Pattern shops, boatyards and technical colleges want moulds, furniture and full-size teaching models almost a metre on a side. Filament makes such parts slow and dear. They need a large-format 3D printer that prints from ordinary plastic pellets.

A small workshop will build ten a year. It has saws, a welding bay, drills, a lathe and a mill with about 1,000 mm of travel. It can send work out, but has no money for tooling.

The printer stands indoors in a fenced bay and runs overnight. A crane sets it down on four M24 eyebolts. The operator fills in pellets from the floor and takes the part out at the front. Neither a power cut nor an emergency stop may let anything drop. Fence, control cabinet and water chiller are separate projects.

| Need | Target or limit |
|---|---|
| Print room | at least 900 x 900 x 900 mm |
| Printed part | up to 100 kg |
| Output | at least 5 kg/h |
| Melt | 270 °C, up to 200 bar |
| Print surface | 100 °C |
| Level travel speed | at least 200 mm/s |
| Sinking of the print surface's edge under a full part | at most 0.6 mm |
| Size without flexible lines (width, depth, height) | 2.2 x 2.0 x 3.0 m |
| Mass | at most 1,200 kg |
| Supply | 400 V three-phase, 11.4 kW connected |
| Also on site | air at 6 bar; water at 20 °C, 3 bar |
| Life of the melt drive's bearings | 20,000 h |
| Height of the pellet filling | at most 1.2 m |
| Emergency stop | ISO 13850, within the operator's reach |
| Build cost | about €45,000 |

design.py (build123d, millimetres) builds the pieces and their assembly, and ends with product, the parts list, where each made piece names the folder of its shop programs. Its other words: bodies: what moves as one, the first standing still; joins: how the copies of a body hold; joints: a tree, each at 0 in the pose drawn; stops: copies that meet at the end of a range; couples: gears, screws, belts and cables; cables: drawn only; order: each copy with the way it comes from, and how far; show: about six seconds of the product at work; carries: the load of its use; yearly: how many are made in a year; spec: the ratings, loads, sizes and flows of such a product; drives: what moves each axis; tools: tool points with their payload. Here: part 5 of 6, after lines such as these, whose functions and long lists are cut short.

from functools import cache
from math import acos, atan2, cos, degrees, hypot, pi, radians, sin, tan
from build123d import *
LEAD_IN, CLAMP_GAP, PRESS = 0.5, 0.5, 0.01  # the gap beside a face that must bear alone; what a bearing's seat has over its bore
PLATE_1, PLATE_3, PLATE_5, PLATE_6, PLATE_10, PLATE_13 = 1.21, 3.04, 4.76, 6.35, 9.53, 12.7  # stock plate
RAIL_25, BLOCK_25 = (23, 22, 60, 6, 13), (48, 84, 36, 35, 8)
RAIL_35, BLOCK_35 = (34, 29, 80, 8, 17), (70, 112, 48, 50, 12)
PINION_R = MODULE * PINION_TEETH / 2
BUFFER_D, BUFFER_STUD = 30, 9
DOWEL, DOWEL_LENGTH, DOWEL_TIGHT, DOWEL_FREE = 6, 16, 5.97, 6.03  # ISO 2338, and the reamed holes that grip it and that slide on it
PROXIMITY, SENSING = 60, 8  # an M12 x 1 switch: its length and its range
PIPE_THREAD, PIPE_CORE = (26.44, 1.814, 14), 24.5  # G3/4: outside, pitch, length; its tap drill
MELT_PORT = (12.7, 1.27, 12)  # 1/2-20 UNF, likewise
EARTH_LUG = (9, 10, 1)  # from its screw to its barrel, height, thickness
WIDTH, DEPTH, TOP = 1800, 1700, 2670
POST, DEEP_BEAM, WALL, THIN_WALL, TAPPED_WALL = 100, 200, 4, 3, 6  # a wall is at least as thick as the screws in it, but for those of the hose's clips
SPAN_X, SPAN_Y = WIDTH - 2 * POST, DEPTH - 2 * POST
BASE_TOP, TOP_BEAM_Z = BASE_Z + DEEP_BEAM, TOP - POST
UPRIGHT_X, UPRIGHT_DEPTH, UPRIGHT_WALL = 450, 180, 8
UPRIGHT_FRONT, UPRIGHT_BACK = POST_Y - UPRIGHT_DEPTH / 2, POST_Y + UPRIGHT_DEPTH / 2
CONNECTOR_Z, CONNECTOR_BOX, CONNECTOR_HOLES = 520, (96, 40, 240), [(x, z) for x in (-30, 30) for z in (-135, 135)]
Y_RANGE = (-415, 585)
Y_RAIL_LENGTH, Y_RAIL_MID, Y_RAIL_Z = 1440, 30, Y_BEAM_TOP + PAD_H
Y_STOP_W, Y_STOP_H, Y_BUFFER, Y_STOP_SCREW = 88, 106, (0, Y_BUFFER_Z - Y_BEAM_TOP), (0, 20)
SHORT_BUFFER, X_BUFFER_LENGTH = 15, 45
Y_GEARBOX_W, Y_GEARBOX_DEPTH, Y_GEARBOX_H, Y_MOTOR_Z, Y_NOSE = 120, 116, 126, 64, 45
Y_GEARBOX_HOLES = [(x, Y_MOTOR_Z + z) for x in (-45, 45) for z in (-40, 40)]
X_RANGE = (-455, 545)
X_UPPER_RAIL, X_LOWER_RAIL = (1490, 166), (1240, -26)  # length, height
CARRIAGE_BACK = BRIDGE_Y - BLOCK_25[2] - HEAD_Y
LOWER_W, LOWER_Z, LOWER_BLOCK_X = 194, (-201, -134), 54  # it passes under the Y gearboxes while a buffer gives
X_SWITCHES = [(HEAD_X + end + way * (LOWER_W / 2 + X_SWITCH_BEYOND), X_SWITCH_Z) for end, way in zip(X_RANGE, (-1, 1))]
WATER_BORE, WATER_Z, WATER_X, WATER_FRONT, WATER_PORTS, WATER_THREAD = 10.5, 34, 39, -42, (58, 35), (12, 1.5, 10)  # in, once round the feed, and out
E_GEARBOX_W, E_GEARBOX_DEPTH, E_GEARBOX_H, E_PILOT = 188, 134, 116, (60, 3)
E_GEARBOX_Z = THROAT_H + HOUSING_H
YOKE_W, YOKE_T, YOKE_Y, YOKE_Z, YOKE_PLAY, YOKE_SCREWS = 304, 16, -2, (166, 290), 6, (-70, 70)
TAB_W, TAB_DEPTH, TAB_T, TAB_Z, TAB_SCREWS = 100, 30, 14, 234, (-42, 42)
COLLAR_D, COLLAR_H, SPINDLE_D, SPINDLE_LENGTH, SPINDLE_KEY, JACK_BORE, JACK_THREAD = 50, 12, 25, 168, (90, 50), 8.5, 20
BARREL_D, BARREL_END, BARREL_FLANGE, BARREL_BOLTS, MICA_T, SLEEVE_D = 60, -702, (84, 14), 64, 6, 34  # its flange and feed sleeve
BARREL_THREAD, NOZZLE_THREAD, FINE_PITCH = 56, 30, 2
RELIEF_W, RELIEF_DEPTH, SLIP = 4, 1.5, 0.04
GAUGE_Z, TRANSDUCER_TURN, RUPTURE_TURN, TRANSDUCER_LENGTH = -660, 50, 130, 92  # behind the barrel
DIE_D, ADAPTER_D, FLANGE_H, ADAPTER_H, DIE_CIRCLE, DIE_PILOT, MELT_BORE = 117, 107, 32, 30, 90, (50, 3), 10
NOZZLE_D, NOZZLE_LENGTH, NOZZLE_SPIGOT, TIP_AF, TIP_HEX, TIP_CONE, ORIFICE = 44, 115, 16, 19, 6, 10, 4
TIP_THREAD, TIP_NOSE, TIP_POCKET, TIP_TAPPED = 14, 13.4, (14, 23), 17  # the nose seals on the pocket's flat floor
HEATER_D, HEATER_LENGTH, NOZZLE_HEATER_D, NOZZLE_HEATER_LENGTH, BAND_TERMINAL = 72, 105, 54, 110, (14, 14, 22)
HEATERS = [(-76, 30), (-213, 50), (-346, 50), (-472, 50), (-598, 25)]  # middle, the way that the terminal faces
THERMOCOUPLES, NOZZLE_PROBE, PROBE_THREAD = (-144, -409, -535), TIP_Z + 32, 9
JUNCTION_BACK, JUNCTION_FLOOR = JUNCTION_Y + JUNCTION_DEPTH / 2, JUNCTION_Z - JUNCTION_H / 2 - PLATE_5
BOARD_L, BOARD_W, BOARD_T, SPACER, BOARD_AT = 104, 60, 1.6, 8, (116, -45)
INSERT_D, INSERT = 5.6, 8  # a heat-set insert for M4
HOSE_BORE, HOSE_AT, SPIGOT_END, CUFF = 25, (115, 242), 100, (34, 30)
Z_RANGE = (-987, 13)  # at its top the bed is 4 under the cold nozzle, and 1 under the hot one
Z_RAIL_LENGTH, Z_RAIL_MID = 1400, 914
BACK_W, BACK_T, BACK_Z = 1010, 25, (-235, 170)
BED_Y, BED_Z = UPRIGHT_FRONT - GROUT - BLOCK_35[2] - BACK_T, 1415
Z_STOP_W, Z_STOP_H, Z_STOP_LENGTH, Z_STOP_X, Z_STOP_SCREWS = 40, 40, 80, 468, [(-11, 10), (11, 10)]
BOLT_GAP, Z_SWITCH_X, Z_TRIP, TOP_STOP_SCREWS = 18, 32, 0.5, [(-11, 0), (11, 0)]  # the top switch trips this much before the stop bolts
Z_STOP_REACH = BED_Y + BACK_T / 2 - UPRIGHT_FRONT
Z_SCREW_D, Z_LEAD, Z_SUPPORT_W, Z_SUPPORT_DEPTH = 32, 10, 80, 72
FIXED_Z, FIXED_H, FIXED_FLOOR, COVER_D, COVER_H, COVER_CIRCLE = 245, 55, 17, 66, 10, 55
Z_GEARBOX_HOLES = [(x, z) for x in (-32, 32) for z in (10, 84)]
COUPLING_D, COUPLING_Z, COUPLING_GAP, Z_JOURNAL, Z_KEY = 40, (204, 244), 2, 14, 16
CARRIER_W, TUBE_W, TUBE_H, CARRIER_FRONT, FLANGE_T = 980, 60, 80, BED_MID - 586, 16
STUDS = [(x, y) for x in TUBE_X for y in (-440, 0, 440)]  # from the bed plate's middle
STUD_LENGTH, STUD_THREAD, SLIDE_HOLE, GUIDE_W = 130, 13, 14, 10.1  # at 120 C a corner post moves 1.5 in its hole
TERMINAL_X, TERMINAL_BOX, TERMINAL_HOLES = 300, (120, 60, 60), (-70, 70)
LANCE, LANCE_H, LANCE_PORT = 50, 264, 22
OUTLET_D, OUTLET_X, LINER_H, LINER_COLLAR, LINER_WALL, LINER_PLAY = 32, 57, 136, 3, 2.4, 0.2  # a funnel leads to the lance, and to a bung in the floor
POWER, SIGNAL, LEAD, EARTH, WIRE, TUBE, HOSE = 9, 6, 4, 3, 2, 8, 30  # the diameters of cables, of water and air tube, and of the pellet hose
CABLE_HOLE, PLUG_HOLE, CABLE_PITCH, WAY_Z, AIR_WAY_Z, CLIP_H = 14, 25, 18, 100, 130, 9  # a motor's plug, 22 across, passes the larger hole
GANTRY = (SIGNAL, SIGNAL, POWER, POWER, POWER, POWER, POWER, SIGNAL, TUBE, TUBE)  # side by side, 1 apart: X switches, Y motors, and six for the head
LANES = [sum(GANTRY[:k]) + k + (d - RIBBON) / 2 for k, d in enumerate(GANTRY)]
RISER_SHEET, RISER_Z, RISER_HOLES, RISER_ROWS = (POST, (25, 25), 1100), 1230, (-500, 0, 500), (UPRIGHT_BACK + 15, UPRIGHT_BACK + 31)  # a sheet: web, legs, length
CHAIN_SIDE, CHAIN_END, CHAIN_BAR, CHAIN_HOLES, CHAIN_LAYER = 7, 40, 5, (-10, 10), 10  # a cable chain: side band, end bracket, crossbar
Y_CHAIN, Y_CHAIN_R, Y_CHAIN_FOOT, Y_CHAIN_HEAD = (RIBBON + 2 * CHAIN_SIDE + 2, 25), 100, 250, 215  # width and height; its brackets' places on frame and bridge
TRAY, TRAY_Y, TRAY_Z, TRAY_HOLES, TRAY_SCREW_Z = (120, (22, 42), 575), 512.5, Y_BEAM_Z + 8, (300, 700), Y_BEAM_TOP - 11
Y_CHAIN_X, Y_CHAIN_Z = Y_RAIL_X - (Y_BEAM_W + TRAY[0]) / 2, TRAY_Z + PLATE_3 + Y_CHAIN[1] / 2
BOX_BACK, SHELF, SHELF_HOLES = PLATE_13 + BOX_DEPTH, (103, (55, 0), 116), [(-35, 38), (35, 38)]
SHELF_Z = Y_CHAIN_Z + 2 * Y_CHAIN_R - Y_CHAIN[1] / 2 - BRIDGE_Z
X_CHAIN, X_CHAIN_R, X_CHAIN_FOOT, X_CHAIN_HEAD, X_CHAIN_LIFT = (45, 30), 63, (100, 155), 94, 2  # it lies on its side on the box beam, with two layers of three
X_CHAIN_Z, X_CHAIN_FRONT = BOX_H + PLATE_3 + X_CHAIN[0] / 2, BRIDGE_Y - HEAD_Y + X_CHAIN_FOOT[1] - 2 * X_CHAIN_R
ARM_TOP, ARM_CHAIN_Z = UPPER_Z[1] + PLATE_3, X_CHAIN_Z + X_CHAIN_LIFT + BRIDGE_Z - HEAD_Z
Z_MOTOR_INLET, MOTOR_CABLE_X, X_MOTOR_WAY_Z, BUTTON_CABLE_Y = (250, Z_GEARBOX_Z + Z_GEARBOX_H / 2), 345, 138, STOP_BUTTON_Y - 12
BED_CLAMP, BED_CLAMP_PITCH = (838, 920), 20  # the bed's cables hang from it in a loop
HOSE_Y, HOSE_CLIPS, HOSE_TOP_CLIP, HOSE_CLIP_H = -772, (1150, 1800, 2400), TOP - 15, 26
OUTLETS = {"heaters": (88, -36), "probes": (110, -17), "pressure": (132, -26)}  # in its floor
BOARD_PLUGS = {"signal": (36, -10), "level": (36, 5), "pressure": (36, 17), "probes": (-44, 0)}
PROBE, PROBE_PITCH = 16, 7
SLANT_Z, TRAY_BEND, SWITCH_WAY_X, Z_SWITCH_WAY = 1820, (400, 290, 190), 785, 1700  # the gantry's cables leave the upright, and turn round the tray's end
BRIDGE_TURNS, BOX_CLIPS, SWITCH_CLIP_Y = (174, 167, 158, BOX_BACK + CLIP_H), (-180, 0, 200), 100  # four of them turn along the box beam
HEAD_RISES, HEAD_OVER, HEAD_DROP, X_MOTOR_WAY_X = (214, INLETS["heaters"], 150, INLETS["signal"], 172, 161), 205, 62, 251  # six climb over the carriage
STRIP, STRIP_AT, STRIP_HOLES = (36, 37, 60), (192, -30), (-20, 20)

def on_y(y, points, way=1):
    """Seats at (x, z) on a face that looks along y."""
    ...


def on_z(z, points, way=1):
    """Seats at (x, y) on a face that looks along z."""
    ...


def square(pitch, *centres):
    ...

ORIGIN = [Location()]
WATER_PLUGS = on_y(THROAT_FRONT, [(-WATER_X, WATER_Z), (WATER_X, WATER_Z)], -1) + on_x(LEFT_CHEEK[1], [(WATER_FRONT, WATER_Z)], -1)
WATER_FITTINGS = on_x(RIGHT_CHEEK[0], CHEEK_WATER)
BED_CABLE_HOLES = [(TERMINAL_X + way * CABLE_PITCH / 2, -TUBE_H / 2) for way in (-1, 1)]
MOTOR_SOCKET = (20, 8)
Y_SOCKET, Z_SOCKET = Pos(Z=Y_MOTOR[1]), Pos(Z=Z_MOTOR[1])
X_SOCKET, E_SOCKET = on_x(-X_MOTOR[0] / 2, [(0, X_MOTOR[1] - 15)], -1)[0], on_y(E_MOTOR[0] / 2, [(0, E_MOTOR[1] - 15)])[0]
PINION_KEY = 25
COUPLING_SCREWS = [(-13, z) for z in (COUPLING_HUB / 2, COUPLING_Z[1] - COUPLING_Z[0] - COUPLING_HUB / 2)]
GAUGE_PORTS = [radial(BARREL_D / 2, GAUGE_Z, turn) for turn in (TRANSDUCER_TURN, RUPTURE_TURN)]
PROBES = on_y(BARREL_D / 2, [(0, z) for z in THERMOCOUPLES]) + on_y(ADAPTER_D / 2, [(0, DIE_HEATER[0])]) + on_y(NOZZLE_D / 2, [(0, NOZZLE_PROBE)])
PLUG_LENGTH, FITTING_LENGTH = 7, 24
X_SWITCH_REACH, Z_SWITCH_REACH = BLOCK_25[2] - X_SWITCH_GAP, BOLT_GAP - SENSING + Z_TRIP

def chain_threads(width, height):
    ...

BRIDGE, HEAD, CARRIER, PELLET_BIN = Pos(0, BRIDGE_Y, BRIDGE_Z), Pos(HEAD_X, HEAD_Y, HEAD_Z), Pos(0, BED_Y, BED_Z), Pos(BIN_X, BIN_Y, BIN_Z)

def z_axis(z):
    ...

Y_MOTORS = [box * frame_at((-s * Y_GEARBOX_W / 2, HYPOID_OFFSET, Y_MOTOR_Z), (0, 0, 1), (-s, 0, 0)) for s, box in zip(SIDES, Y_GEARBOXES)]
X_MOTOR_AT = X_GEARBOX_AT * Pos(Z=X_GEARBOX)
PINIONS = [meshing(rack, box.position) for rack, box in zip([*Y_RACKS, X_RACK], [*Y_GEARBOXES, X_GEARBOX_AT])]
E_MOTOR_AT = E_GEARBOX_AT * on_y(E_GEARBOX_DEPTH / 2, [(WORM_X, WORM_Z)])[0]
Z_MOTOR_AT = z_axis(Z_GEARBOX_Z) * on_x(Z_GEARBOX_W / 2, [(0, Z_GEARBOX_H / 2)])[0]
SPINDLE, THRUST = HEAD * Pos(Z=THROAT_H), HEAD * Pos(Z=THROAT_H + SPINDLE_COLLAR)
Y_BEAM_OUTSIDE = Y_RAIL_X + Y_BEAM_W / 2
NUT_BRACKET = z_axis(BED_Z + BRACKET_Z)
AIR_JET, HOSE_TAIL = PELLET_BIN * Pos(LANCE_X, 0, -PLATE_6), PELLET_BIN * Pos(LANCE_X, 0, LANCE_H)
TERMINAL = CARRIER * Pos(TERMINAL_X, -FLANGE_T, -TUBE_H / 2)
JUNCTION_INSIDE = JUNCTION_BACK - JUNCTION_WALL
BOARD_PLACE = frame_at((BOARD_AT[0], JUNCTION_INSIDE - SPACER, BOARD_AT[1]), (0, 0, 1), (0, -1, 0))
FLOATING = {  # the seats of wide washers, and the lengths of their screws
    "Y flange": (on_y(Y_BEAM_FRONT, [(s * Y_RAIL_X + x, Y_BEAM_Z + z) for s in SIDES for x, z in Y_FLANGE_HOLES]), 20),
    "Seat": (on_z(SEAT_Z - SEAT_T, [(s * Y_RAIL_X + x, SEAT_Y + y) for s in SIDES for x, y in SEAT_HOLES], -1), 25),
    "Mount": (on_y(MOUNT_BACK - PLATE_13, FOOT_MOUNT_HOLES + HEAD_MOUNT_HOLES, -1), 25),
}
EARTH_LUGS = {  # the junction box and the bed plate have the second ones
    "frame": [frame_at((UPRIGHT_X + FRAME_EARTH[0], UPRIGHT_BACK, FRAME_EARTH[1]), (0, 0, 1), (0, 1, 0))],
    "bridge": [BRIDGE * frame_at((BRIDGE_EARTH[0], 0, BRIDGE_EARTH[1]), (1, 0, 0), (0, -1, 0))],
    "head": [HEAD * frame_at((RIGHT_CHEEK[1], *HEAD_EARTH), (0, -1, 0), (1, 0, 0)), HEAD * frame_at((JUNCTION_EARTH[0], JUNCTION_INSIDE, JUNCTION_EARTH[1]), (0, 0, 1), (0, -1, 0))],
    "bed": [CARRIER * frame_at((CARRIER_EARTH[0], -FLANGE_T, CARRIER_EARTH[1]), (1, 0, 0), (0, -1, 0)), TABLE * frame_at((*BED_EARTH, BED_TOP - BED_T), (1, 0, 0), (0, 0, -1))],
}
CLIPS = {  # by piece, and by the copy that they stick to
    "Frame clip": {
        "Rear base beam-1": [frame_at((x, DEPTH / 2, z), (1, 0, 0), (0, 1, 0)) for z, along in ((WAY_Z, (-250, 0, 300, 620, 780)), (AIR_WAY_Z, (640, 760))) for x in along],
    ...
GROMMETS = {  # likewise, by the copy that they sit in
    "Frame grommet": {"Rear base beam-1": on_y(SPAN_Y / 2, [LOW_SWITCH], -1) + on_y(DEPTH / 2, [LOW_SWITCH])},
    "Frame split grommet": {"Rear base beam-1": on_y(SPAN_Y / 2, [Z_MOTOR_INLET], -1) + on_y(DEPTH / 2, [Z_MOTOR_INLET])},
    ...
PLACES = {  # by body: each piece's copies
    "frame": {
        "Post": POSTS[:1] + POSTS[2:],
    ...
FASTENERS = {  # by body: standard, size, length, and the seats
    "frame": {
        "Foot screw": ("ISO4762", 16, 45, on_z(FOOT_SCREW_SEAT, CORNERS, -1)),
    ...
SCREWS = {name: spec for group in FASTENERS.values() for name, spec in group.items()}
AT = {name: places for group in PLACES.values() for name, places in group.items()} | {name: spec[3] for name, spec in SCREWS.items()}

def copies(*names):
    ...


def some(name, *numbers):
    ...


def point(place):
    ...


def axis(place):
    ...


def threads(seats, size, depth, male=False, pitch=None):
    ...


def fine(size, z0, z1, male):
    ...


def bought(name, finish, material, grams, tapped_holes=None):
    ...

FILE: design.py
STEEL, ALLOY, SHEET, TOUGH = "mild steel S235", "aluminium 6061-T6", "aluminium 5052-H32", "alloy steel 42CrMo4"
BLUE, ORANGE, GREY, BLACK, YELLOW, TEAL = (f"{colour} paint" for colour in ("#182c48", "#b8601a", "#85878d", "#1c1c1e", "#c8a010", "#17806e"))
MADE = [  # material, finish, pieces
    (STEEL, BLUE, ["Post", "Button post", "Foot plate", "Post cap", "Post plate", "Front base beam", "Rear base beam", "Side base beam", "Crossbeam", "Long top beam", "Side top beam", "Left upright",
                   "Right upright", "Screw bar", "Foot lap", "Head lap", "Strut", "Beam seat", "Bin riser", "Y stop", "X stop", "Z stop", "Z top stop", "Foot mount", "Head mount"]),
    ("structural steel S355", BLUE, ["Side rod", "Rear rod", "Front rod"]),
    (STEEL, ORANGE, ["Y beam", "Y flange", "Rail pad", "Buffer block"]),
    (STEEL, GREY, ["Carrier flange", "Carrier tube", "Middle tube", "Carrier front", "Carrier cap", "Bed arm"]),
    (STEEL, TEAL, ["Bin plate", "Bin", "Lance", "Drain block", "Drain cap", "Bin lug"]),
    (STEEL, BLACK, ["Heel", "Switch flag"]),
    (STEEL, "zinc steel", ["Foot", "Fixed block", "Floating block", "Bearing cover", "Nut bracket"]),
    ("stainless steel 304", "stainless steel", ["Lifting boss", "Bed post", "Die flange"]),
    ("steel C45", "blackened steel", ["Pinion"]),
    (TOUGH, "steel", ["Spindle", "Die adapter", "Nozzle body", "Nozzle tip"]),
    (ALLOY, ORANGE, ["Bridge plate"]),
    (ALLOY, BLACK, ["Back plate", "Upper carriage"]),
    (ALLOY, YELLOW, ["Yoke", "Grip tab"]),
    (ALLOY, "#7d7f85 anodised aluminium", ["Saddle", "Box beam", "Lower carriage", "Left cheek", "Right cheek", "Throat", "Bearing housing", "Junction box", "Junction roof", "Junction floor",
                                           "Junction cover", "Bed plate"]),
    (SHEET, ORANGE, ["Cable tray"]),
    (SHEET, "aluminium", ["Cable riser", "Chain shelf", "Chain trough", "Cable arm", "Heat shield"]),
    ("PA12", "#85878d plastic", ["Hopper"]),
    ("PETG", "#85878d plastic", ["Hopper lid"]),
    ("PETG", "#17806e plastic", ["Bin liner"]),
    ("foam", "#c9c5ae foam", ["Insulation"]),  # melamine foam, good for 200 C
    ("FR4", "green", ["Head board"]),
]
PLANNED_THREADS = {
    "Die flange": fine(BARREL_THREAD, FLANGE_H, CLAMP_GAP, False),
    "Die adapter": fine(NOZZLE_THREAD, -ADAPTER_H, NOZZLE_SPIGOT - ADAPTER_H - RELIEF_W, False),
    "Nozzle body": fine(NOZZLE_THREAD, NOZZLE_SPIGOT, RELIEF_W - CLAMP_GAP, True) + fine(16, -NOZZLE_LENGTH, TIP_TAPPED - NOZZLE_LENGTH, False),
    "Nozzle tip": fine(16, TIP_THREAD, RELIEF_W - CLAMP_GAP, True),
    "Throat": threads(WATER_PLUGS + WATER_FITTINGS, WATER_THREAD[0], WATER_THREAD[2], pitch=WATER_THREAD[1]),
    "Bridge plate": threads(on_y(0, X_SWITCHES, -1), 12, PLATE_13, pitch=1),
    "Z top stop": threads(on_z(Z_STOP_H / 2, [(Z_SWITCH_X, Z_STOP_REACH)]), 12, Z_STOP_H, pitch=1),
    "Lance": threads(on_z(LANCE_H, [(0, 0)]), PIPE_THREAD[0], PIPE_THREAD[2], pitch=PIPE_THREAD[1]),
    "Bed post": threads(on_z(STUD_THREAD - 2, [(0, 0)]), 8, STUD_THREAD - 4, True),
    "Y stop": threads(on_z(PLATE_10, [Y_BUFFER]), 8, PLATE_10),
    "Bed plate": threads(on_z(0, STUDS, -1), 8, STUD_THREAD),
}
Y_DRIVE, X_DRIVE_UNIT = "servo gearmotor 400 V 400 W 1.3 Nm, absolute encoder, hypoid gearbox 10:1", "flat servo gearmotor 400 V 400 W 1.3 Nm, absolute encoder, planetary gearbox 10:1"
E_DRIVE, Z_DRIVE = "servo gearmotor 400 V 1.5 kW 4.8 Nm, encoder, worm gearbox 25:1", "servo gearmotor 400 V 400 W 1.3 Nm, 24 V brake, absolute encoder, hypoid gearbox 10:1"
BALL_SCREW, BAND, NOZZLE_BAND_UNIT = "ball screw 32 x 10 with flange nut, ends machined", "mica band heater 230 V 400 W with thermal cut-out, own clamp", "nozzle band heater 230 V 300 W with thermal cut-out, own clamp"
DIE_BAND_UNIT, EPOXY = "brass-sheathed band heater 230 V 400 W with thermal cut-out, own clamp", "steel-filled epoxy"
BUFFER_THREAD, WATER_STUD = threads(ORIGIN, 8, BUFFER_STUD, True), threads(ORIGIN, WATER_THREAD[0], PLUG_LENGTH, True, WATER_THREAD[1])
GAUGE_STUD = threads(ORIGIN, MELT_PORT[0], MELT_PORT[2], True, MELT_PORT[1])
BOUGHT = {
    **{name: bought(f"profile rail size 25 x {length}", "steel", "bearing steel 100Cr6", round(3.2 * length, -1)) for name, length in (("Y rail", Y_RAIL_LENGTH), ("Upper X rail", X_UPPER_RAIL[0]), ("Lower X rail", X_LOWER_RAIL[0]))},
    "Z rail": bought(f"profile rail size 35 x {Z_RAIL_LENGTH}", "steel", "bearing steel 100Cr6", round(6.3 * Z_RAIL_LENGTH, -1)),
    **{name: bought("linear ball guide block size 25, sealed", "steel", "bearing steel 100Cr6", 510, threads(on_z(BLOCK_25[2], square(BLOCK_25[3])), 6, BLOCK_25[4])) for name in ("Y block", "Upper X block", "Lower X block")},
    "Z block": bought("linear ball guide block size 35, sealed", "steel", "bearing steel 100Cr6", 1450, threads(on_z(BLOCK_35[2], square(BLOCK_35[3])), 8, BLOCK_35[4])),
    **{name: bought("gear rack module 2, 20 x 20, hardened", "steel", "steel C45", 2900) for name in ("Y rack", "X rack")},
    **{name: bought(f"rubber buffer {BUFFER_D} x {length}, 70 Shore, M8 stud", "black rubber", "rubber", 10 + length, BUFFER_THREAD)
       for name, length in (("Y buffer", SHORT_BUFFER), ("X buffer", X_BUFFER_LENGTH), ("Z buffer", SHORT_BUFFER))},
    **{name: bought(f"inductive proximity switch M12 x 1, 24 V, sensing {SENSING} mm on aluminium as on steel", "nickel", "brass", 30, threads(ORIGIN, 12, PROXIMITY, True, 1)) for name in ("X switch", "Z switch")},
    "Y switch": bought("inductive limit switch, block form with raised head, 24 V, sensing 20 mm upward on aluminium as on steel", "#85878d plastic", "PBT-GF30", 90),
    "Low switch": bought("inductive limit switch, block form, 24 V, sensing 20 mm upward", "#85878d plastic", "PBT-GF30", 90),
    "Top switch": bought("photoelectric switch 24 V, range 300 mm", "#85878d plastic", "PBT-GF30", 90),  # it finds the nozzle as the bed comes up

    "Level switch": bought("flat capacitive level switch 24 V, self-adhesive", "black plastic", "PBT-GF30", 15),  # it senses the pellets through the hopper's wall
    "Air jet": bought("air nozzle 2 mm, M6, with push-in fitting for 8 mm tube, 6 bar", "brass", "brass C360", 20, threads(on_z(PLATE_6, [(0, 0)]), 6, PLATE_6, True)),
    **{name: bought("self-adhesive cable clip for 6 to 9 mm", "black plastic", "PA6", 2) for name in CLIPS},
    "Cable clamp": bought("twin cable clamp for 6 to 9 mm", "black plastic", "PA6", 12),
    "Hose clip": bought(f"snap-in pipe clip for {HOSE} mm", "black plastic", "PA6", 10),
    "Hose tail": bought(f"hose tail G3/4 for {HOSE_BORE} mm", "brass", "brass C360", 90, threads(ORIGIN, PIPE_THREAD[0], PIPE_THREAD[2] - 2, True, PIPE_THREAD[1])),
    **{f"{where} cuff": bought(f"{end} end of an antistatic spiral hose {HOSE_BORE} x {HOSE}, with worm-drive clamp", "clear", "TPU", 30) for where, end in (("Lance", "inlet"), ("Hopper", "outlet"))},
    "Bung": bought(f"rubber bung for a {OUTLET_D} mm hole", "black rubber", "rubber", 15),
    **{f"{name} chain {end}": bought(f"{which} end bracket with strain relief for a cable chain {width} x {height}, R{radius}", "black plastic", "PA6-GF30", width,
                                     [thread for seats, depth in chain_threads(width, height) for thread in threads(seats, 4, depth)])
       for name, (width, height), radius in (("Y", Y_CHAIN, Y_CHAIN_R), ("X", X_CHAIN, X_CHAIN_R)) for end, which in (("foot", "fixed"), ("head", "moving"))},
    **{f"{name} grout": bought(f"{EPOXY}, cast in place {where}", GREY, "resin", grams)
       for name, where, grams in (("Rail", "under a rail", 480), ("Seat", "under a beam", 100), ("Foot", "behind a drive", 130), ("Head", "behind a bearing", 30))},
    **{f"{name} washer": bought("thick hardened washer DIN 6340 for M6", "blackened steel", "steel C45", 5) for name in FLOATING},
    **{f"{body.capitalize()} earth lug": bought("angled ring terminal M5 with locking teeth", "tin", "copper", 2) for body in EARTH_LUGS},
    **{f"{body} grommet": bought(f"strain-relief grommet for a {CABLE_HOLE} mm hole, cables to 10 mm", "black rubber", material, 1)
       for body, material in (("Frame", "rubber"), ("Head", "silicone"), ("Bed", "rubber"))},
    **{f"{body} split grommet": bought(f"split grommet for a {PLUG_HOLE} mm hole, cables to 10 mm", "black rubber", "rubber", 4) for body in ("Frame", "Bridge")},
    "Blanking plug": bought(f"blanking plug for a {CABLE_HOLE} mm hole", "black rubber", "rubber", 2),
    **{f"{what} dowel": {"bought": f"ISO2338 {DOWEL}x{DOWEL_LENGTH}"} for what in ("Saddle", "Housing", "Flange")},
    "Terminal strip": bought("terminal strip, 8 poles, 400 V 16 A, with earth terminal", "#85878d plastic", "PA6 V0", 70, threads(on_y(0, [(0, z) for z in STRIP_HOLES]), 4, 8)),
    **{name: bought(Y_DRIVE, "#9a9ca4 paint", "aluminium A380", 3200, threads(on_y(Y_GEARBOX_DEPTH / 2, Y_GEARBOX_HOLES), 8, 17)) for name in ("Left Y gearbox", "Right Y gearbox")},
    "Y motor": bought(Y_DRIVE, BLACK, "aluminium A380", 500),
    "Y stator": bought(Y_DRIVE, "copper", "electrical steel M270-35A", 1000),
    "Y rotor": bought(Y_DRIVE, "steel", "steel C45", 450),
    "Y output": bought(Y_DRIVE, "steel", TOUGH, 800),
    "X gearbox": bought(X_DRIVE_UNIT, BLACK, "aluminium A380", 1000),
    "X motor": bought(X_DRIVE_UNIT, BLACK, "aluminium A380", 500),
    "X stator": bought(X_DRIVE_UNIT, "copper", "electrical steel M270-35A", 1000),
    "X rotor": bought(X_DRIVE_UNIT, "steel", "steel C45", 450),
    "X output": bought(X_DRIVE_UNIT, "steel", TOUGH, 800),
    "E gearbox": bought(E_DRIVE, GREY, "aluminium A380", 4300, threads(on_z(E_GEARBOX_H, [(x, YOKE_Y) for x in YOKE_SCREWS]), 6, 14)
                        + threads(on_y(-E_GEARBOX_DEPTH / 2, [(x, TAB_Z - E_GEARBOX_Z) for x in TAB_SCREWS], -1), 5, 12)),
    "E motor": bought(E_DRIVE, BLACK, "aluminium A380", 1400),
    "E stator": bought(E_DRIVE, "copper", "electrical steel M270-35A", 3500),
    "E rotor": bought(E_DRIVE, "steel", "steel C45", 1900),
    "Worm wheel": bought(E_DRIVE, "bronze", "phosphor bronze", 2200),
    "Z gearbox": bought(Z_DRIVE, "#9a9ca4 paint", "aluminium A380", 1200, threads(on_y(Z_SUPPORT_DEPTH / 2, Z_GEARBOX_HOLES), 6, 15)),
    "Z motor": bought(Z_DRIVE, BLACK, "aluminium A380", 450),
    "Z stator": bought(Z_DRIVE, "copper", "electrical steel M270-35A", 1200),
    "Z rotor": bought(Z_DRIVE, "steel", "steel C45", 550),
    "Z output": bought(Z_DRIVE, "steel", TOUGH, 900),
    "Ball screw": bought(BALL_SCREW, "steel", "hardened shaft steel", 7900, threads(on_z(0, [(0, 0)], -1), 20, FIXED_FLOOR, True, 1)),
    "Ball nut": bought(BALL_SCREW, "steel", "bearing steel 100Cr6", 900),
    "Lock nut": bought("precision lock nut M20 x 1", "blackened steel", "steel C45", 50, threads(ORIGIN, 20, 14, False, 1)),
    "Fixed outer ring": bought("angular contact ball bearing 7204", "steel", "bearing steel 100Cr6", 75),
    "Fixed inner ring": bought("angular contact ball bearing 7204", "steel", "bearing steel 100Cr6", 35),
    "Floating outer ring": bought("ball bearing 6204-2RS", "steel", "bearing steel 100Cr6", 70),
    "Floating inner ring": bought("ball bearing 6204-2RS", "steel", "bearing steel 100Cr6", 35),
    "Spindle outer ring": bought("ball bearing 6006-2RS", "steel", "bearing steel 100Cr6", 75),
    "Spindle inner ring": bought("ball bearing 6006-2RS", "steel", "bearing steel 100Cr6", 45),
    "Thrust housing ring": bought("cylindrical roller thrust bearing 81206", "steel", "bearing steel 100Cr6", 80),
    "Thrust shaft ring": bought("cylindrical roller thrust bearing 81206", "steel", "bearing steel 100Cr6", 45),
    "Grease nipple": bought("grease nipple DIN 71412 M8", "zinc steel", "mild steel S235", 5, threads(ORIGIN, 8, 6, True)),
    "Z coupling": bought(f"bellows coupling {COUPLING_D} mm, 30 Nm, with clamping hubs and keyways for {Z_JOURNAL} mm", "aluminium", "aluminium 7075-T6", 110,
                         threads(on_y(0.5, COUPLING_SCREWS, -1), 4, 12)),
    "Spindle key": bought(f"parallel key DIN 6885 A 8 x 7 x {SPINDLE_KEY[1]}", "steel", "steel C45", 21),
    "Z key": bought(f"parallel key DIN 6885 A 5 x 5 x {Z_KEY}", "steel", "steel C45", 3),
    "Pinion key": bought(f"parallel key DIN 6885 A 5 x 5 x {PINION_KEY}", "steel", "steel C45", 5),
    "Extruder screw": bought("three-zone extruder screw 25 mm, 30 D, nitrided", "steel", TOUGH, 1900),
    "Barrel": bought("one-piece extruder barrel 25 mm, 30 D, honed and nitrided, matched to its screw", "steel", TOUGH, 13400,
                     fine(BARREL_THREAD, BARREL_END + CLAMP_GAP, BARREL_END + FLANGE_H - RELIEF_W, True) + threads(PROBES[:len(THERMOCOUPLES)], 6, PROBE_THREAD)
                     + threads(GAUGE_PORTS, MELT_PORT[0], MELT_PORT[2], pitch=MELT_PORT[1])),
    "Barrel washer": bought("insulating plate of mica laminate, 500 C, for the barrel's flange", "#85878d plastic", "mica", 65),
    "Pressure transducer": bought("melt pressure transducer 350 bar, 1/2-20 UNF, 24 V, 4 to 20 mA", "stainless steel", "stainless steel 316", 220, GAUGE_STUD),
    "Rupture disc": bought("extruder rupture disc 350 bar, 1/2-20 UNF", "stainless steel", "stainless steel 316", 20, GAUGE_STUD),
    "Water plug": bought("screw plug DIN 906 M12 x 1.5, with thread sealant", "stainless steel", "stainless steel 316", 5, WATER_STUD),
    "Water fitting": bought(f"push-in fitting M12 x 1.5 for {TUBE} mm tube, with thread sealant", "stainless steel", "stainless steel 316", 25, WATER_STUD),
    "Lid insert": bought(f"knurled heat-set insert M4 x {INSERT}", "brass", "brass C360", 1, threads(ORIGIN, 4, INSERT)),
    "Band heater": bought(BAND, ORANGE, "stainless steel 304", 420),
    "Band terminal": bought(BAND, "steel", "stainless steel 304", 20),
    "Die heater": bought(DIE_BAND_UNIT, "brass", "brass C260", 260),
    "Die terminal": bought(DIE_BAND_UNIT, "steel", "stainless steel 304", 20),
    "Nozzle heater": bought(NOZZLE_BAND_UNIT, "#c01818 paint", "stainless steel 304", 300),
    "Nozzle terminal": bought(NOZZLE_BAND_UNIT, "steel", "stainless steel 304", 20),
    "Thermocouple": bought("screw-in thermocouple type K, M6, insulated junction", "stainless steel", "stainless steel 304", 8, threads(ORIGIN, 6, 7, True)),
    "Spacer": bought(f"hexagon spacer M3 x {SPACER}, male-female", "brass", "brass C360", 2, threads(ORIGIN, 3, 6, True) + threads(on_z(SPACER, [(0, 0)]), 3, 6)),
    "Heater mat": bought("silicone heating mat 230 V 1100 W, self-adhesive, with sensor and thermal fuse", "#8a5a34 rubber", "silicone", 750),
    "Terminal box": bought("terminal box 400 V 16 A with earth terminal", "#85878d plastic", "PC V0", 260),
    "Stop button": bought("emergency stop button in a box, 24 V, two channels", "#c01818 plastic", "PC V0", 150),
    "Connector": bought("heavy-duty modular connector 400 V 16 A, keyed, with earth, signal, water and air modules", GREY, "aluminium A380", 900),
}
PIECES = {
    **{name: {"folder": name.lower().replace(" ", "_"), "material": material, "finish": finish} | ({"threads": PLANNED_THREADS[name]} if name in PLANNED_THREADS else {})
       for material, finish, names in MADE for name in names},
    **BOUGHT,
    **{name: {"bought": f"{standard} M{size}" + ("x1" if "switch nut" in name else "" if name.endswith(("nut", "washer")) else f"x{length}")}
       for name, (standard, size, length, _) in SCREWS.items()},
}

ROTORS = {"left Y rotor": "Y rotor-1", "right Y rotor": "Y rotor-2", "X rotor": "X rotor-1", "E rotor": "E rotor-1", "Z rotor": "Z rotor-1"}
OUTPUTS = {"left pinion": "Y output-1", "right pinion": "Y output-2", "X pinion": "X output-1"}
BODIES = {
    "frame": copies(*PLACES["frame"], *FASTENERS["frame"]),
    **{body: copies(*PLACES[body], *FASTENERS.get(body, ())) for body in ("bridge", "head", "bed", "spindle", "Z screw")},
    **{body: [copy] for body, copy in ROTORS.items()},
    **{body: [copy, f"Pinion-{k}", f"Pinion key-{k}", f"Pinion screw-{k}"] for k, (body, copy) in enumerate(OUTPUTS.items(), 1)},
}

CORNER_POSTS = ["Post-1", "Button post-1", "Post-2", "Post-3"]
FRONT, RIGHT, REAR, LEFT = CORNER_POSTS[:2], CORNER_POSTS[1:3], CORNER_POSTS[2:], CORNER_POSTS[::3]
WELDS = [  # MAG fillets; the stainless bosses take a 309L wire, and the junction box is TIG welded. Each of the first copies is welded to each of the second
    *[([post], [f"Foot plate-{k}", f"Post cap-{k}", f"Post plate-{k}"]) for k, post in enumerate(CORNER_POSTS, 1)],
    *[([f"Post cap-{k}"], [f"Lifting boss-{k}"]) for k in (1, 2, 3, 4)],
    (FRONT, ["Front base beam-1", "Crossbeam-1", "Long top beam-1"]),
    (REAR, ["Rear base beam-1", "Long top beam-2"]),
    (LEFT, ["Side base beam-1", "Side top beam-1", *some("Side rod", 1, 2)]),
    (RIGHT, ["Side base beam-2", "Side top beam-2", *some("Side rod", 3, 4)]),
    (copies("Left upright", "Right upright"), ["Rear base beam-1", "Long top beam-2", "Screw bar-1"]),
    (["Left upright-1", "Rear base beam-1"], some("Foot lap", 1, 2)),
    (["Right upright-1", "Rear base beam-1"], some("Foot lap", 3, 4)),
    (["Left upright-1", "Long top beam-2"], some("Head lap", 1, 2)),
    (["Right upright-1", "Long top beam-2"], some("Head lap", 3, 4)),
    (["Left upright-1", REAR[1]], some("Rear rod", 1, 2)),
    (["Right upright-1", REAR[0]], some("Rear rod", 3, 4)),
    *[([post, "Crossbeam-1"], [f"Front rod-{k}"]) for k, post in enumerate(FRONT, 1)],
    (["Left upright-1", "Beam seat-1"], ["Strut-1"]),
    (["Right upright-1", "Beam seat-2"], ["Strut-2"]),
    (["Side base beam-2"], ["Bin riser-1"]),
    *[([f"Y beam-{k}"], [f"Y flange-{k}", *some("Rail pad", 2 * k - 1, 2 * k), f"Buffer block-{k}"]) for k in (1, 2)],
    (["Bin-1"], copies("Bin plate", "Lance", "Drain block", "Bin lug")),
    (["Lance-1"], ["Bin plate-1"]),
    (copies("Carrier tube", "Middle tube"), copies("Carrier flange", "Carrier front")),
    (["Carrier front-1"], copies("Carrier cap")),
    (["Carrier tube-1"], ["Bed arm-1"]),
    (["Carrier tube-2"], ["Bed arm-2"]),
    (["Junction box-1"], copies("Junction roof", "Junction floor")),
]
HOSTS = {name: [host for host, seats in hosts.items() for _ in seats] for name, hosts in (CLIPS | GROMMETS).items()}
HOSTS |= {"Rail grout": copies("Left upright", "Right upright"), "Seat grout": copies("Beam seat"), "Foot grout": ["Rear base beam-1"], "Head grout": ["Screw bar-1"]}
JOINS = [
    *[[f"{name}-{k}", host, "press" if name in GROMMETS else "glue"] for name, hosts in HOSTS.items() for k, host in enumerate(hosts, 1)],
    *[[dowel, host, "press"] for dowel, host in zip(copies("Saddle dowel", "Housing dowel", "Flange dowel"), copies("Saddle") + 2 * ["Throat-1"] + 2 * ["Back plate-1"])],
    *[[a, b, "weld"] for first, second in WELDS for a in first for b in second],
    *[[mat, "Bed plate-1", "glue"] for mat in copies("Heater mat")],
    *[[insert, "Hopper-1", "press"] for insert in copies("Lid insert")],
    ["Bung-1", "Bin plate-1", "press"],
    ["Bin liner-1", "Bin plate-1", "glue"],  # bedded in sealant, so that no dust gets under it
    ["Level switch-1", "Hopper-1", "glue"],
    *[[band, "Barrel-1", "clamp"] for band in copies("Band heater")],
    ["Die heater-1", "Die adapter-1", "clamp"],
    ["Lance cuff-1", "Hose tail-1", "clamp"],
    ["Hopper cuff-1", "Hopper-1", "clamp"],
    *[["Z coupling-1", shaft, "clamp"] for shaft in copies("Ball screw", "Z output")],
    ["Nozzle heater-1", "Nozzle body-1", "clamp"],
    *[[ring, "Ball screw-1", "press"] for ring in copies("Fixed inner ring", "Floating inner ring")],
    ["Spindle inner ring-1", "Spindle-1", "press"],
]


def hinge(name, on, place):
    return {"name": name, "type": "hinge", "on": on, "moves": name, "at": point(place), "axis": axis(place)}


JOINTS = [
    {"name": "Y", "type": "slide", "on": "frame", "moves": "bridge", "at": point(BRIDGE), "axis": [0, 1, 0], "range": list(Y_RANGE)},
    {"name": "X", "type": "slide", "on": "bridge", "moves": "head", "at": point(HEAD), "axis": [1, 0, 0], "range": list(X_RANGE)},
    {"name": "Z", "type": "slide", "on": "frame", "moves": "bed", "at": point(NUT_BRACKET), "axis": [0, 0, 1], "range": list(Z_RANGE)},
    hinge("spindle", "head", SPINDLE) | {"name": "E"},  # right-hand flights: a positive turn feeds
    hinge("Z screw", "frame", z_axis(FIXED_Z)),
    *[hinge(body, on, place) for body, on, place in zip(OUTPUTS, ("bridge", "bridge", "head"), PINIONS)],
    *[hinge(body, on, place) for body, on, place in zip(ROTORS, ("bridge", "bridge", "head", "head", "frame"), [*Y_MOTORS, X_MOTOR_AT, E_MOTOR_AT, Z_MOTOR_AT])],
]
GEARING, WORM_GEARING, PINION_TURN = 10, 25, degrees(1 / PINION_R)
COUPLES = [
    {"follows": "left pinion", "drive": "Y", "ratio": PINION_TURN, "between": ["Pinion-1", "Y rack-1"]},
    {"follows": "right pinion", "drive": "Y", "ratio": -PINION_TURN, "between": ["Pinion-2", "Y rack-2"]},
    {"follows": "X pinion", "drive": "X", "ratio": -PINION_TURN, "between": ["Pinion-3", "X rack-1"]},
    {"follows": "Z screw", "drive": "Z", "ratio": -360 / Z_LEAD, "between": ["Ball screw-1", "Ball nut-1"], "unit": True},
    *[{"follows": rotor, "drive": body, "ratio": GEARING, "between": [ROTORS[rotor], OUTPUTS[body]], "unit": True} for rotor, body in zip(ROTORS, OUTPUTS)],
    {"follows": "E rotor", "drive": "E", "ratio": WORM_GEARING, "between": ["E rotor-1", "Worm wheel-1"], "unit": True},
    {"follows": "Z rotor", "drive": "Z screw", "ratio": GEARING, "between": ["Z rotor-1", "Z output-1"], "unit": True},
]
DRIVES = [  # the motor's rated torque, through its gearing at 75 to 88 per cent
    {"joint": "Y", "by": ["Y stator-1", "Y rotor-1"], "rated": 570, "peak": 1500, "speed": 250},
    {"joint": "Y", "by": ["Y stator-2", "Y rotor-2"], "rated": 570, "peak": 1500, "speed": 250},
    {"joint": "X", "by": ["X stator-1", "X rotor-1"], "rated": 570, "peak": 1500, "speed": 250},
    {"joint": "Z", "by": ["Z stator-1", "Z rotor-1"], "rated": 6400, "peak": 12000, "speed": 25, "brake": True},
    {"joint": "E", "by": ["E stator-1", "E rotor-1"], "rated": 90, "peak": 150, "speed": 720},
]

UP, DOWN, FORE, AFT, WEST, EAST = [0, 0, 1], [0, 0, -1], [0, -1, 0], [0, 1, 0], [-1, 0, 0], [1, 0, 0]


def put(what, way=None, travel=60):
    """One step: copies, or all the copies of a piece."""
    what = what if isinstance(what, list) else copies(what) if what in AT else [what]
    return {"put": what} | ({"from": way, "travel": travel} if way else {})


def driven(name, numbers=None, travel=None):
    """Screws, and what else goes in along its own axis: one step for each direction."""
    ways = {}
    for k in numbers or range(1, len(AT[name]) + 1):
        ways.setdefault(tuple(axis(AT[name][k - 1])), []).append(f"{name}-{k}")
    return [put(names, list(way), travel or (SCREWS[name][2] if name in SCREWS else 20) + 10) for way, names in ways.items()]


def group(name, steps, way, travel):
    return [{"group": name, "steps": steps}, put("@" + name, way, travel)]


def drive_unit(case, motor, k, output):
    return [case, f"{motor} motor-{k}", f"{motor} stator-{k}", f"{motor} rotor-{k}", output]


def with_pinion(unit, k):
    """A gearmotor takes its key, pinion and set screw on the bench."""
    return [put(unit), put([f"Pinion key-{k}"], [round(v, 6) for v in Plane(PINIONS[k - 1]).x_dir], 10), put([f"Pinion-{k}"], [-v for v in axis(PINIONS[k - 1])], 40), *driven("Pinion screw", [k])]


def y_side(k):
    """A Y beam with its rail, rack and blocks."""
    def half(name):
        count = len(AT[name]) // 2
        return list(range((k - 1) * count + 1, k * count + 1))

    return [put(f"Y beam-{k}"), put(f"Y flange-{k}", FORE), *[put(f"Rail pad-{n}", UP) for n in half("Rail pad")], put(f"Buffer block-{k}", UP),
            put(f"Y rail-{k}", UP), *driven("Y rail screw", half("Y rail screw")),
            put(f"Y rack-{k}", UP), *driven("Y rack screw", half("Y rack screw")), put(f"Y block-{2 * k - 1}", AFT, 920), put(f"Y block-{2 * k}", AFT, 720)]


def seated(name, host=None):
    """Grommets and clips: all of a kind, or those on one copy."""
    return driven(name, [k for k, copy in enumerate(HOSTS[name], 1) if host in (None, copy)], 12)


def poured(name):
    return put(name) | {"in_place": "poured"}


def floating(name, travel=60):
    return [*driven(f"{name} washer", travel=travel), *driven(f"{name} screw", travel=travel)]


def earthed(body, k=1):
    return [*driven(f"{body} earth lug", [k]), *driven(f"{body} earth screw", [k], 60)]


EXTRUDER = [
    put("Throat"), *driven("Water plug"), *driven("Housing dowel"), put("Barrel washer", DOWN), put("Barrel", DOWN, 110), *driven("Barrel screw"),
    *[put([f"Band heater-{k}", f"Band terminal-{k}"], DOWN, z - BARREL_END + HEATER_LENGTH) for k, (z, _) in enumerate(HEATERS, 1)], put("Heat shield", AFT), *driven("Shield screw"),
    *group("feed", [put("Hopper"), *driven("Lid insert"), put("Level switch", EAST)], UP, 110),
    *group("screw", [put("Spindle"), put(copies("Spindle inner ring", "Spindle outer ring"), DOWN, 20), put("Extruder screw", DOWN, 40), *driven("Socket screw"),
                     put(copies("Thrust shaft ring", "Thrust housing ring"), UP, 160), put("Bearing housing", UP, 180), put("Spindle key", EAST, 10)], UP, 990),
    *driven("Housing screw"), *driven("Grease nipple"), *driven("Hopper screw"), put(drive_unit("E gearbox-1", "E", 1, "Worm wheel-1"), UP, 130), *driven("E gearbox screw"),
    put("Yoke", UP, 130), *driven("Yoke screw"), put("Grip tab", FORE), *driven("Tab screw"),
    put("Die flange", DOWN, 50), put("Die adapter", DOWN, 20), *[step for k in range(1, 7) for step in driven("Die screw", [k])], put(copies("Die heater", "Die terminal"), DOWN, 40),
    put("Nozzle body", DOWN, 30), put(copies("Nozzle heater", "Nozzle terminal"), DOWN, 125), put("Nozzle tip", DOWN, 30),
    *driven("Thermocouple"), *driven("Pressure transducer"), *driven("Rupture disc"),
]
JUNCTION = [
    put("Junction box"), put("Junction roof", UP), put("Junction floor", DOWN), *seated("Head grommet"), *earthed("Head", 2),
    put("Terminal strip", FORE, 100), *driven("Strip screw"), *driven("Spacer", travel=90), put("Head board", FORE, 90), *driven("Board screw", travel=90),
]
ORDER = [
    # the frame is welded, drilled and painted
    put("Front base beam"), put(CORNER_POSTS[0], WEST), put(CORNER_POSTS[1], EAST), put("Side base beam", AFT), put(REAR, AFT), put("Rear base beam", AFT, 150),
    put("Foot plate", DOWN), put("Crossbeam", FORE, 150), put(copies("Left upright", "Right upright"), UP), put("Screw bar", AFT, 200),
    put("Long top beam", UP, 150), put("Side top beam", UP, 150), put("Post cap", UP), put("Lifting boss", UP),
    put(some("Post plate", 1, 2) + some("Foot lap", 1, 3) + some("Head lap", 1, 3), FORE), put(some("Post plate", 3, 4) + some("Foot lap", 2, 4) + some("Head lap", 2, 4), AFT),
    put("Side rod-1", EAST, 100), put("Side rod-3", WEST, 100), put("Side rod-2", EAST, 100), put("Side rod-4", WEST, 100),
    put(some("Rear rod", 2, 4), FORE, 120), put(some("Rear rod", 1, 3), FORE, 120), put("Front rod-1", FORE, 100), put("Front rod-2", FORE, 100),
    put("Strut", FORE), put("Beam seat", UP), put("Bin riser", UP),
    *group("bin", [put("Bin plate"), put("Bin", UP), put("Lance", UP, 250), put("Drain block", FORE), put("Bin lug", FORE)], WEST, 400),
    *driven("Bin screw", travel=250), put("Bin liner", UP, 220), put("Drain cap", FORE), *driven("Drain screw"), put("Bung", DOWN, 10), put("Air jet", DOWN, 40), *driven("Hose tail"), *driven("Lance cuff", travel=40),
    put("Foot", DOWN), *driven("Foot screw"), *seated("Frame grommet"), *seated("Frame split grommet"),
    # the Z axis: the screw's mounts are set parallel to the rails, and then grouted
    poured("Rail grout"), put("Z rail", FORE), *driven("Z rail screw"), put(some("Z block", 1, 3), UP, 450), put(some("Z block", 2, 4), UP, 180),
    *[step for k in (1, 2) for step in group(f"Z stop {k}", [put(f"Z stop-{k}"), *driven("Z buffer", [k])], FORE, 120)], put("Z top stop", FORE, 120), *driven("Z stop screw"),
    *[step for k in (1, 2) for step in group(f"stop bolt {k}", [put(f"Stop bolt-{k}"), put(f"Stop nut-{k}", UP, 25)], DOWN, 20)], put("Z switch", UP, 60), *driven("Z switch nut"),
    *group("Z drive", [
        put("Ball screw-1"), put("Bearing cover", DOWN, 140), *[put([f"Fixed inner ring-{k}", f"Fixed outer ring-{k}"], DOWN, 120) for k in (2, 1)],
        put("Fixed block", DOWN, 140), *driven("Cover screw"), put("Lock nut", DOWN, 100), put("Z key-1", EAST, 10), put("Z coupling", DOWN, 30),
        *group("Z gearmotor", [put(drive_unit("Z gearbox-1", "Z", 1, "Z output-1")), put("Z key-2", EAST, 10)], DOWN, 30), *driven("Coupling screw"),
        put("Ball nut", UP, 350), put("Nut bracket", UP, 350), *[step for k in range(1, 7) for step in driven("Ball nut screw", [k])],
        put(copies("Floating inner ring", "Floating outer ring"), UP, 30), put("Floating block", UP, 50),
        put(copies("Foot mount", "Head mount"), AFT), *driven("Z gearbox screw"), *driven("Fixed block screw"), *driven("Floating block screw")], FORE, 300),
    *floating("Mount", 120), poured("Foot grout"), poured("Head grout"), put("Low switch", FORE), *driven("Low switch screw"),
    *group("back", [put("Back plate"), *driven("Flange dowel"), *seated("Bed grommet"), put("Switch flag", AFT), *driven("Flag screw")], FORE, 140),
    *driven("Z block screw"), *driven("Bracket screw"), put("Top switch", FORE), *driven("Top switch screw"),
    # the bed
    put("Heel", FORE), *driven("Heel screw"),
    *group("carrier", [put("Carrier flange"), put(copies("Carrier tube", "Middle tube"), FORE), put("Carrier front", FORE), put("Carrier cap-1", WEST), put("Carrier cap-2", EAST), put("Bed arm", DOWN)], FORE, 100),
    *driven("Flange screw"), *driven("Arm bolt"), put("Terminal box", FORE), *driven("Terminal screw"), *earthed("Bed", 1), put("Upper washer", UP),
    *group("table", [put("Bed plate"), put("Heater mat", DOWN), *earthed("Bed", 2), put("Insulation", DOWN), put("Bed post", DOWN), put("Levelling rod", DOWN), put("Levelling nut", DOWN, 150)], UP, 130),
    *[put(name, DOWN, 40) for name in ("Lower washer", "Wave washer", "Rod nut")],
    # the Y axis: the left beam is set level and square, and the right one is run in by the bridge before its screws are drawn tight
    *group("left beam", y_side(1), UP, 200), *group("right beam", [*y_side(2), put("Y switch", EAST), *driven("Y switch screw")], UP, 200), *floating("Y flange"), *floating("Seat"), poured("Seat grout"),
    *group("tray", [put("Cable tray"), put("Y chain foot", UP), *driven("Frame chain screw")], UP, 60), *driven("Tray screw"),
    put("Y stop", UP, 150), *driven("Y stop screw"), *driven("Y buffer"),
    put("Saddle", UP), *driven("Y block screw"), *driven("Saddle dowel"),
    *group("box", [put("Box beam"), *seated("Bridge split grommet", "Box beam-1"), *seated("Bridge clip")], UP, 60), *driven("Saddle screw", travel=240),
    {"group": "plate", "steps": [put("Bridge plate"), put("Lower X rail", FORE), *driven("Lower rail screw"), put("Lower X block-1", WEST, 600), put("Lower X block-2", EAST, 700),
                                 *seated("Bridge split grommet", "Bridge plate-1")]},
    {"put": ["@plate"], "path": [[0, -160, 0], [0, 0, 55], [-1900, 0, 0]]},  # through the side of the frame
    *driven("Box screw", travel=160),
    *group("left drive", with_pinion(drive_unit("Left Y gearbox-1", "Y", 1, "Y output-1"), 1), UP, 120),
    *group("right drive", with_pinion(drive_unit("Right Y gearbox-1", "Y", 2, "Y output-2"), 2), UP, 120), *driven("Y gearbox screw", travel=170),
    put(copies("Upper X rail", "X rack"), FORE, 200), *driven("Upper rail screw"), *driven("X rack screw"), put("Upper X block-1", WEST, 620), put("Upper X block-2", EAST, 700),
    put("X stop", FORE), *driven("X stop screw", travel=170), *driven("X switch", travel=40), *driven("X switch nut"), *earthed("Bridge"),
    *group("shelf", [put("Chain shelf"), put("Y chain head", UP), *driven("Bridge chain screw", [1, 2])], AFT, 60), *driven("Shelf screw", travel=120),
    *group("trough", [put("Chain trough"), put("X chain foot", UP), *driven("Bridge chain screw", [3, 4])], UP, 100), *driven("Trough screw"),
    # the head
    *group("carriage", [put("Upper carriage"), put(copies("Left cheek", "Right cheek"), FORE), put("Lower carriage", AFT), *driven("Cheek screw"), *driven("X buffer"), *seated("Head clip")], FORE, 200),
    {"put": copies("X block screw"), "path": [[0, -250, 0], [0, 0, 600]]},
    *group("arm", [put("Cable arm"), put("X chain head", FORE, 40), *driven("Head chain screw")], UP, 100), *driven("Arm screw"),
    {"group": "extruder", "steps": EXTRUDER}, {"put": ["@extruder"], "path": [[0, -330, 0], [0, 0, 1300]]}, *driven("Throat screw", travel=90), *driven("Water fitting"),
    *group("X drive", with_pinion(drive_unit("X gearbox-1", "X", 1, "X output-1"), 3), FORE, 100), *driven("X drive screw", travel=160), *earthed("Head"),
    *group("junction", JUNCTION, FORE, 120), *driven("Junction screw", travel=180), *seated("Blanking plug"), put("Junction cover", FORE), *driven("Junction cover screw"),
    *driven("Hopper cuff", travel=40), put("Hopper lid", UP), *driven("Lid screw"),
    put("Stop button", EAST), *driven("Button screw"), put("Connector", AFT), *driven("Connector screw"), *earthed("Frame"), put("Cable riser", AFT), *driven("Riser screw"),
    *driven("Cable clamp"), *driven("Clamp screw"), *driven("Hose clip"), *driven("Hose clip screw", travel=50), *seated("Frame clip"),
]


def run(body, place, corners):
    """A cable's corners on one body, in the coordinates of a place."""
    return body, [Vector(corner) + place.position for corner in corners]


def cable(diameter, *runs, finish="black rubber"):
    """Each corner is rounded to 3.5 diameters; between two runs the cable rolls in a loop."""
    through = []
    for body, corners in runs:
        ways = [(b - a).normalized() for a, b in zip(corners, corners[1:])]
        marks = [(corners[0], ways[0])]
        for corner, before, after in zip(corners[1:], ways, ways[1:]):
            lead = 3.5 * diameter * tan(radians(before.get_angle(after)) / 2)
            marks += [(corner - before * lead, before), (corner + after * lead, after)]
        through += [[body, [round(v, 1) for v in at], [round(v, 3) for v in way]] for at, way in [*marks, (corners[-1], ways[-1])]]
    return {"d": diameter, "finish": finish, "through": through}


def riser(x, row=1):
    """Out of the connector's top."""
    return UPRIGHT_X + x, RISER_ROWS[row], GLAND_Z[1]


def gantry(k, turn, onward, *beyond, finish="black rubber"):
    """Up the riser, across to the tray and under it, round its front end, through the Y chain, and on until it turns behind the box beam."""
    (low_x, y, z), x, slant = riser(LANES[k], 0), Y_CHAIN_X + LANES[k], SLANT_Z - LANES[k] * tan(radians(22.5))
    under, dip, (sinks, sunk, apex) = TRAY_Z - 7, Y_CHAIN_Z - 7 * POWER - 3, TRAY_BEND
    corners = [(low_x, y, z), (low_x, y, slant), (x, y, slant + x - low_x), (x, y, under), (x, sinks, under), (x, sunk, dip), (x, apex, dip), (x, apex, Y_CHAIN_Z), (x, Y_LOOP, Y_CHAIN_Z)]
    return cable(GANTRY[k], run("frame", FLOOR, corners), run("bridge", BRIDGE, [(x, Y_CHAIN_HEAD + CHAIN_END, Y_CHAIN_TOP), (x, turn, Y_CHAIN_TOP), *onward]), *beyond, finish=finish)

def to_y_motor(k, side, x):
    """Along the box beam as far as x, and through it."""
    motor, hole = plug(Y_MOTORS[side > 0], Y_SOCKET, BRIDGE), side * MOTOR_CABLE_X
    return gantry(k, BRIDGE_TURNS[k], [(x, BRIDGE_TURNS[k], Y_CHAIN_TOP), (hole, BOX_BACK + 4 * POWER, Y_MOTOR_Z), (hole, motor.Y, Y_MOTOR_Z), motor])


def to_x_switch(k, x, z, onward):
    """Down behind the box beam at x, and under it."""
    (at, level), y = X_SWITCHES[1 - k], BRIDGE_TURNS[k]
    return gantry(k, y, [(x, y, Y_CHAIN_TOP), (x, y, z), (x, SWITCH_CLIP_Y, z), *onward, (at, SWITCH_CLIP_Y, level), (at, PROXIMITY - X_SWITCH_REACH, level)])


def to_head(k, onward, finish="black rubber"):
    """Up behind the box beam, through the X chain, and up beside the cable arm."""
    layer, level = divmod(k - 4, 3)
    out, up, x = CHAIN_LAYER * (0.5 - layer), CHAIN_LAYER * (level - 1), HEAD_RISES[k - 4]
    y, front, z = X_CHAIN_FOOT[1] + out, X_CHAIN_FRONT - out, ARM_CHAIN_Z + up
    return gantry(k, y, [(Y_CHAIN_X + LANES[k], y, X_CHAIN_Z + up), (X_LOOP, y, X_CHAIN_Z + up)],
                  run("head", HEAD, [(X_CHAIN_HEAD - CHAIN_END, front, z), (x, front, z), (x, front, onward[0][2]), *onward]), finish=finish)


def over(x, y, z):
    """Forward over the carriage, and down in front of it."""
    return [(x, y, HEAD_OVER), (x, y, z)]


def chain_bands(side):
    x, up = Y_CHAIN_X + side * (Y_CHAIN[0] - CHAIN_SIDE) / 2, side * (X_CHAIN[0] - CHAIN_SIDE) / 2
    y, half = X_CHAIN_FOOT[1], CHAIN_END / 2
    return [cable(CHAIN_SIDE, run("frame", FLOOR, [(x, at, Y_CHAIN_Z) for at in (Y_CHAIN_FOOT + half, Y_LOOP)]),
                  run("bridge", BRIDGE, [(x, Y_CHAIN_HEAD + at, Y_CHAIN_TOP) for at in (CHAIN_END, half)]), finish="black plastic"),
            cable(CHAIN_SIDE, run("bridge", BRIDGE, [(at, y, X_CHAIN_Z + up) for at in (X_CHAIN_FOOT[0] - half, X_LOOP)]),
                  run("head", HEAD, [(X_CHAIN_HEAD - at, X_CHAIN_FRONT, ARM_CHAIN_Z + up) for at in (CHAIN_END, half)]), finish="black plastic")]


def plug(motor, socket, within_body, away=0):
    return (within_body.inverse() * motor * socket * Pos(Z=MOTOR_SOCKET[1] + away)).position


def to_board(name, y, aside=0):
    """The last two corners of a lead: in front of its plug on the head board, and on it."""
    u, v = BOARD_PLUGS[name]
    x, top, z = (BOARD_PLACE * Pos(u, v - aside, BOARD_T + 7)).position
    return [(x, y, z), (x, top, z)]


def beside_barrel(radius, z, turn, aside=0):
    return (Rot(Z=turn) * Pos(radius, aside, z)).position


def heater_lead(*corners):
    """Corners by radius, height and angle."""
    return cable(LEAD, run("head", HEAD, [beside_barrel(*corner) for corner in corners]), finish=HEATPROOF)


def to_bed(k, diameter):
    """Up the riser, round the upright, down through the clamp, and in a hanging loop to the back plate."""
    (x, y, z), (hole_x, hole_z), top = riser(12 * k + 5), BED_CABLE_HOLES[1 - k], BED_CLAMP[1] + 140 + 20 * k
    leg, behind = (UPRIGHT_X - POST / 2 - CLIP_H, BED_CLAMP[0] + BED_CLAMP_PITCH * (0.5 - k)), BACK_T + 35
    return cable(diameter, run("frame", FLOOR, [(x, y, z), (x, y, top), (leg[0] - 31, y, top), (*leg, top), (*leg, BED_CLAMP[1] - 60)]),
                 run("bed", CARRIER, [(hole_x, behind, hole_z - 60), (hole_x, behind, hole_z), (hole_x, -FLANGE_T, hole_z)]))


def to_base(aside, diameter, z, onward, finish="black rubber"):
    """Out of the connector's bottom, and down behind the base."""
    return cable(diameter, run("frame", FLOOR, [(UPRIGHT_X + aside, GLAND_Y, GLAND_Z[0]), (UPRIGHT_X + aside, GLAND_Y, z), *onward]), finish=finish)


def barrel_of(body, k=0, beyond=0):
    """Where an earth wire leaves its lug."""
    return (EARTH_LUGS[body][k] * Pos(EARTH_LUG[0], 0, EARTH_LUG[1] + beyond)).position


def earth_wire(body, beyond, *steps, k=0):
    """Straight out of one of the body's lugs, and on by steps."""
    corners = [barrel_of(body, k), barrel_of(body, k, beyond)]
    for step in steps:
        corners.append(corners[-1] + Vector(step))
    return cable(EARTH, run(body, FLOOR, corners), finish=GREEN)


def bed_lead(start, x, diameter=LEAD, finish="#85878d rubber"):
    """Under the insulation to the terminal box."""
    y, z = BED_Y - FLANGE_T - TERMINAL_BOX[1] / 2, BED_Z + 8
    return cable(diameter, run("bed", FLOOR, [start, (*start[:2], z), *([(x, y - 70, z)] if start[1] < y else []), (x, y, z), (x, y, TERMINAL.position.Z + TERMINAL_BOX[2] / 2)]), finish=finish)


def probe_lead(k):
    """From the board's terminal, down through the junction box's floor and round behind the barrel."""
    (x, y), tip, stagger = OUTLETS["probes"], (PROBES[k] * Pos(Z=PROBE)).position, k % 2 - 0.5
    x, y, level, behind = x + 1.6 * (k - 2), y + 2.4 * stagger, PROBE_LEVEL + 3 * stagger, PROBE_WAYS[k]
    before, on = to_board("probes", y, PROBE_PITCH * (k - 2))
    corners = [on, before, (*before[:2], before[2] - 16), (x, y, JUNCTION_FLOOR + 18), (x, y, level), (x, behind, level), (0, behind, level), (0, behind, tip.Z), tip]
    return cable(WIRE, run("head", HEAD, corners), finish=HEATPROOF)


FLOOR, GREEN, BEHIND, BESIDE = Location(), "green rubber", DEPTH / 2 + CLIP_H, WIDTH / 2 + CLIP_H
Y_LOOP, X_LOOP, Y_CHAIN_TOP = 480, -200, SHELF_Z + Y_CHAIN[1] / 2  # where the chains rise and turn
HEATPROOF, TUBING = "#85878d rubber", "#2060b0 plastic"  # on the barrel the leads are nickel wire in glass fibre
GLAND_Y, GLAND_Z = UPRIGHT_BACK + 18, (CONNECTOR_Z - CONNECTOR_BOX[2] / 2, CONNECTOR_Z + CONNECTOR_BOX[2] / 2)
BAND_R, DIE_R, NOZZLE_R = ((diameter + BAND_TERMINAL[0]) / 2 + 1 for diameter in (HEATER_D, DIE_D, NOZZLE_HEATER_D))
BAND_END, STRIP_TOP, STRIP_BOTTOM, STRIP_Y = BAND_TERMINAL[2] / 2, STRIP_AT[1] + STRIP[2] / 2, STRIP_AT[1] - STRIP[2] / 2, JUNCTION_INSIDE - STRIP[1] + 5
PROBE_LEVEL, PROBE_WAYS, GAUGE_WAY, GAUGE_R = LOWER_Z[0] - 22.5, (54, 57, 60, 79, 82), (20, 70, LOWER_Z[0] - 6), BARREL_D / 2 + TRANSDUCER_LENGTH
X_PLUG, E_PLUG, CHANNEL_Y = plug(X_MOTOR_AT, X_SOCKET, HEAD), plug(E_MOTOR_AT, E_SOCKET, HEAD), CARRIAGE_BACK + CLIP_H
SWITCH_LEAD_X, JET, HOSE_X, HOSE_UNDER = Y_BEAM_OUTSIDE + CLIP_H, AIR_JET.position, (WIDTH / 2 + HOSE_CLIP_H, SPAN_X / 2 - HOSE_CLIP_H), TOP_BEAM_Z - 25
# The cabinet, its chiller and the guard fence round the machine are left out. The cabinet takes 400 V three-phase behind 20 A fuses and a residual-current breaker. Its rails, each fused:
# - servo bus, 560 V from the drives' common rectifier, behind the safety contactor. Each motor has its own drive and one hybrid cable of 4 x 0.75 mm2 with earth, and
#   pairs for the encoder and the brake: Y motors 1 A, peak 2.6 (cables 1, 2); X 1 A, peak 2.6 (3); E 3.4 A, peak 5.7 (4); Z 1 A, peak 1.9 (5).
#   Over its top 10 mm the Z drive creeps, and pushes with 500 N more than the bed's weight at most.
# - barrel, 230 V from phase to neutral, through the heater contactor and five solid-state relays, each with a thermocouple of its own: bands 1 + 2 and 3 + 4 at 3.5 A, band 5 and
#   the die at 1.7 A, the nozzle at 1.3 A. Cable 6, of 7 x 1 mm2 with earth, feeds the terminal strip; leads with an earth core run on from terminal to terminal.
#   E is locked out until all five zones are hot, and stops at 250 bar. The heaters drop out if the throat's water (20 C, 2 l/min, 3 bar) doesn't work the chiller's flow switch.
# - bed, 230 V from phase to neutral, through the same contactor and three solid-state relays: four mats of 4.8 A. Cable 7, of 5 x 1.5 mm2 with earth, feeds the terminal box.
# - controls, 24 V 5 A from a mains unit: the Z brake (0.4 A, from the Z drive's brake output, in cable 5); the head board (0.1 A, with RS-485, cable 8), which reads the
#   five thermocouples and the level switch, and hands the pressure transducer's loop on to the controller; the bed's sensors and the top switch (cable 9); the X switches (10, 11),
#   the two Y switches in series (12), the low switch (13) and the Z switch (14) on inputs of the controller; and the air valve of the pellet jet (6 bar, 250 l/min), which opens
#   while the level switch is uncovered.
# - the stop button's two channels (cable 15) and the fence's door go to the safety relay, which brakes the drives, drops both contactors, and lets the Z brake fall in.
# - earth: frame, bridge, head, junction box, carrier and bed plate each have a screw and a wire of their own, so that no guide block carries it.
# The riser is open, the chains' crossbars unclip and the motors' grommets are split, so that a cable is changed with its plugs on.
CABLES = [
    to_y_motor(3, -1, BOX_CLIPS[0] - 40),
    to_y_motor(2, 1, Y_CHAIN_X - 130),
    to_head(4, [(X_MOTOR_WAY_X, CHANNEL_Y, HEAD_OVER), *[(s * X_MOTOR_WAY_X, CHANNEL_Y, X_MOTOR_WAY_Z) for s in (1, -1)], (-X_MOTOR_WAY_X, X_PLUG.Y, X_PLUG.Z), X_PLUG]),
    to_head(6, [tuple(plug(E_MOTOR_AT, E_SOCKET, HEAD, 90)), E_PLUG]),
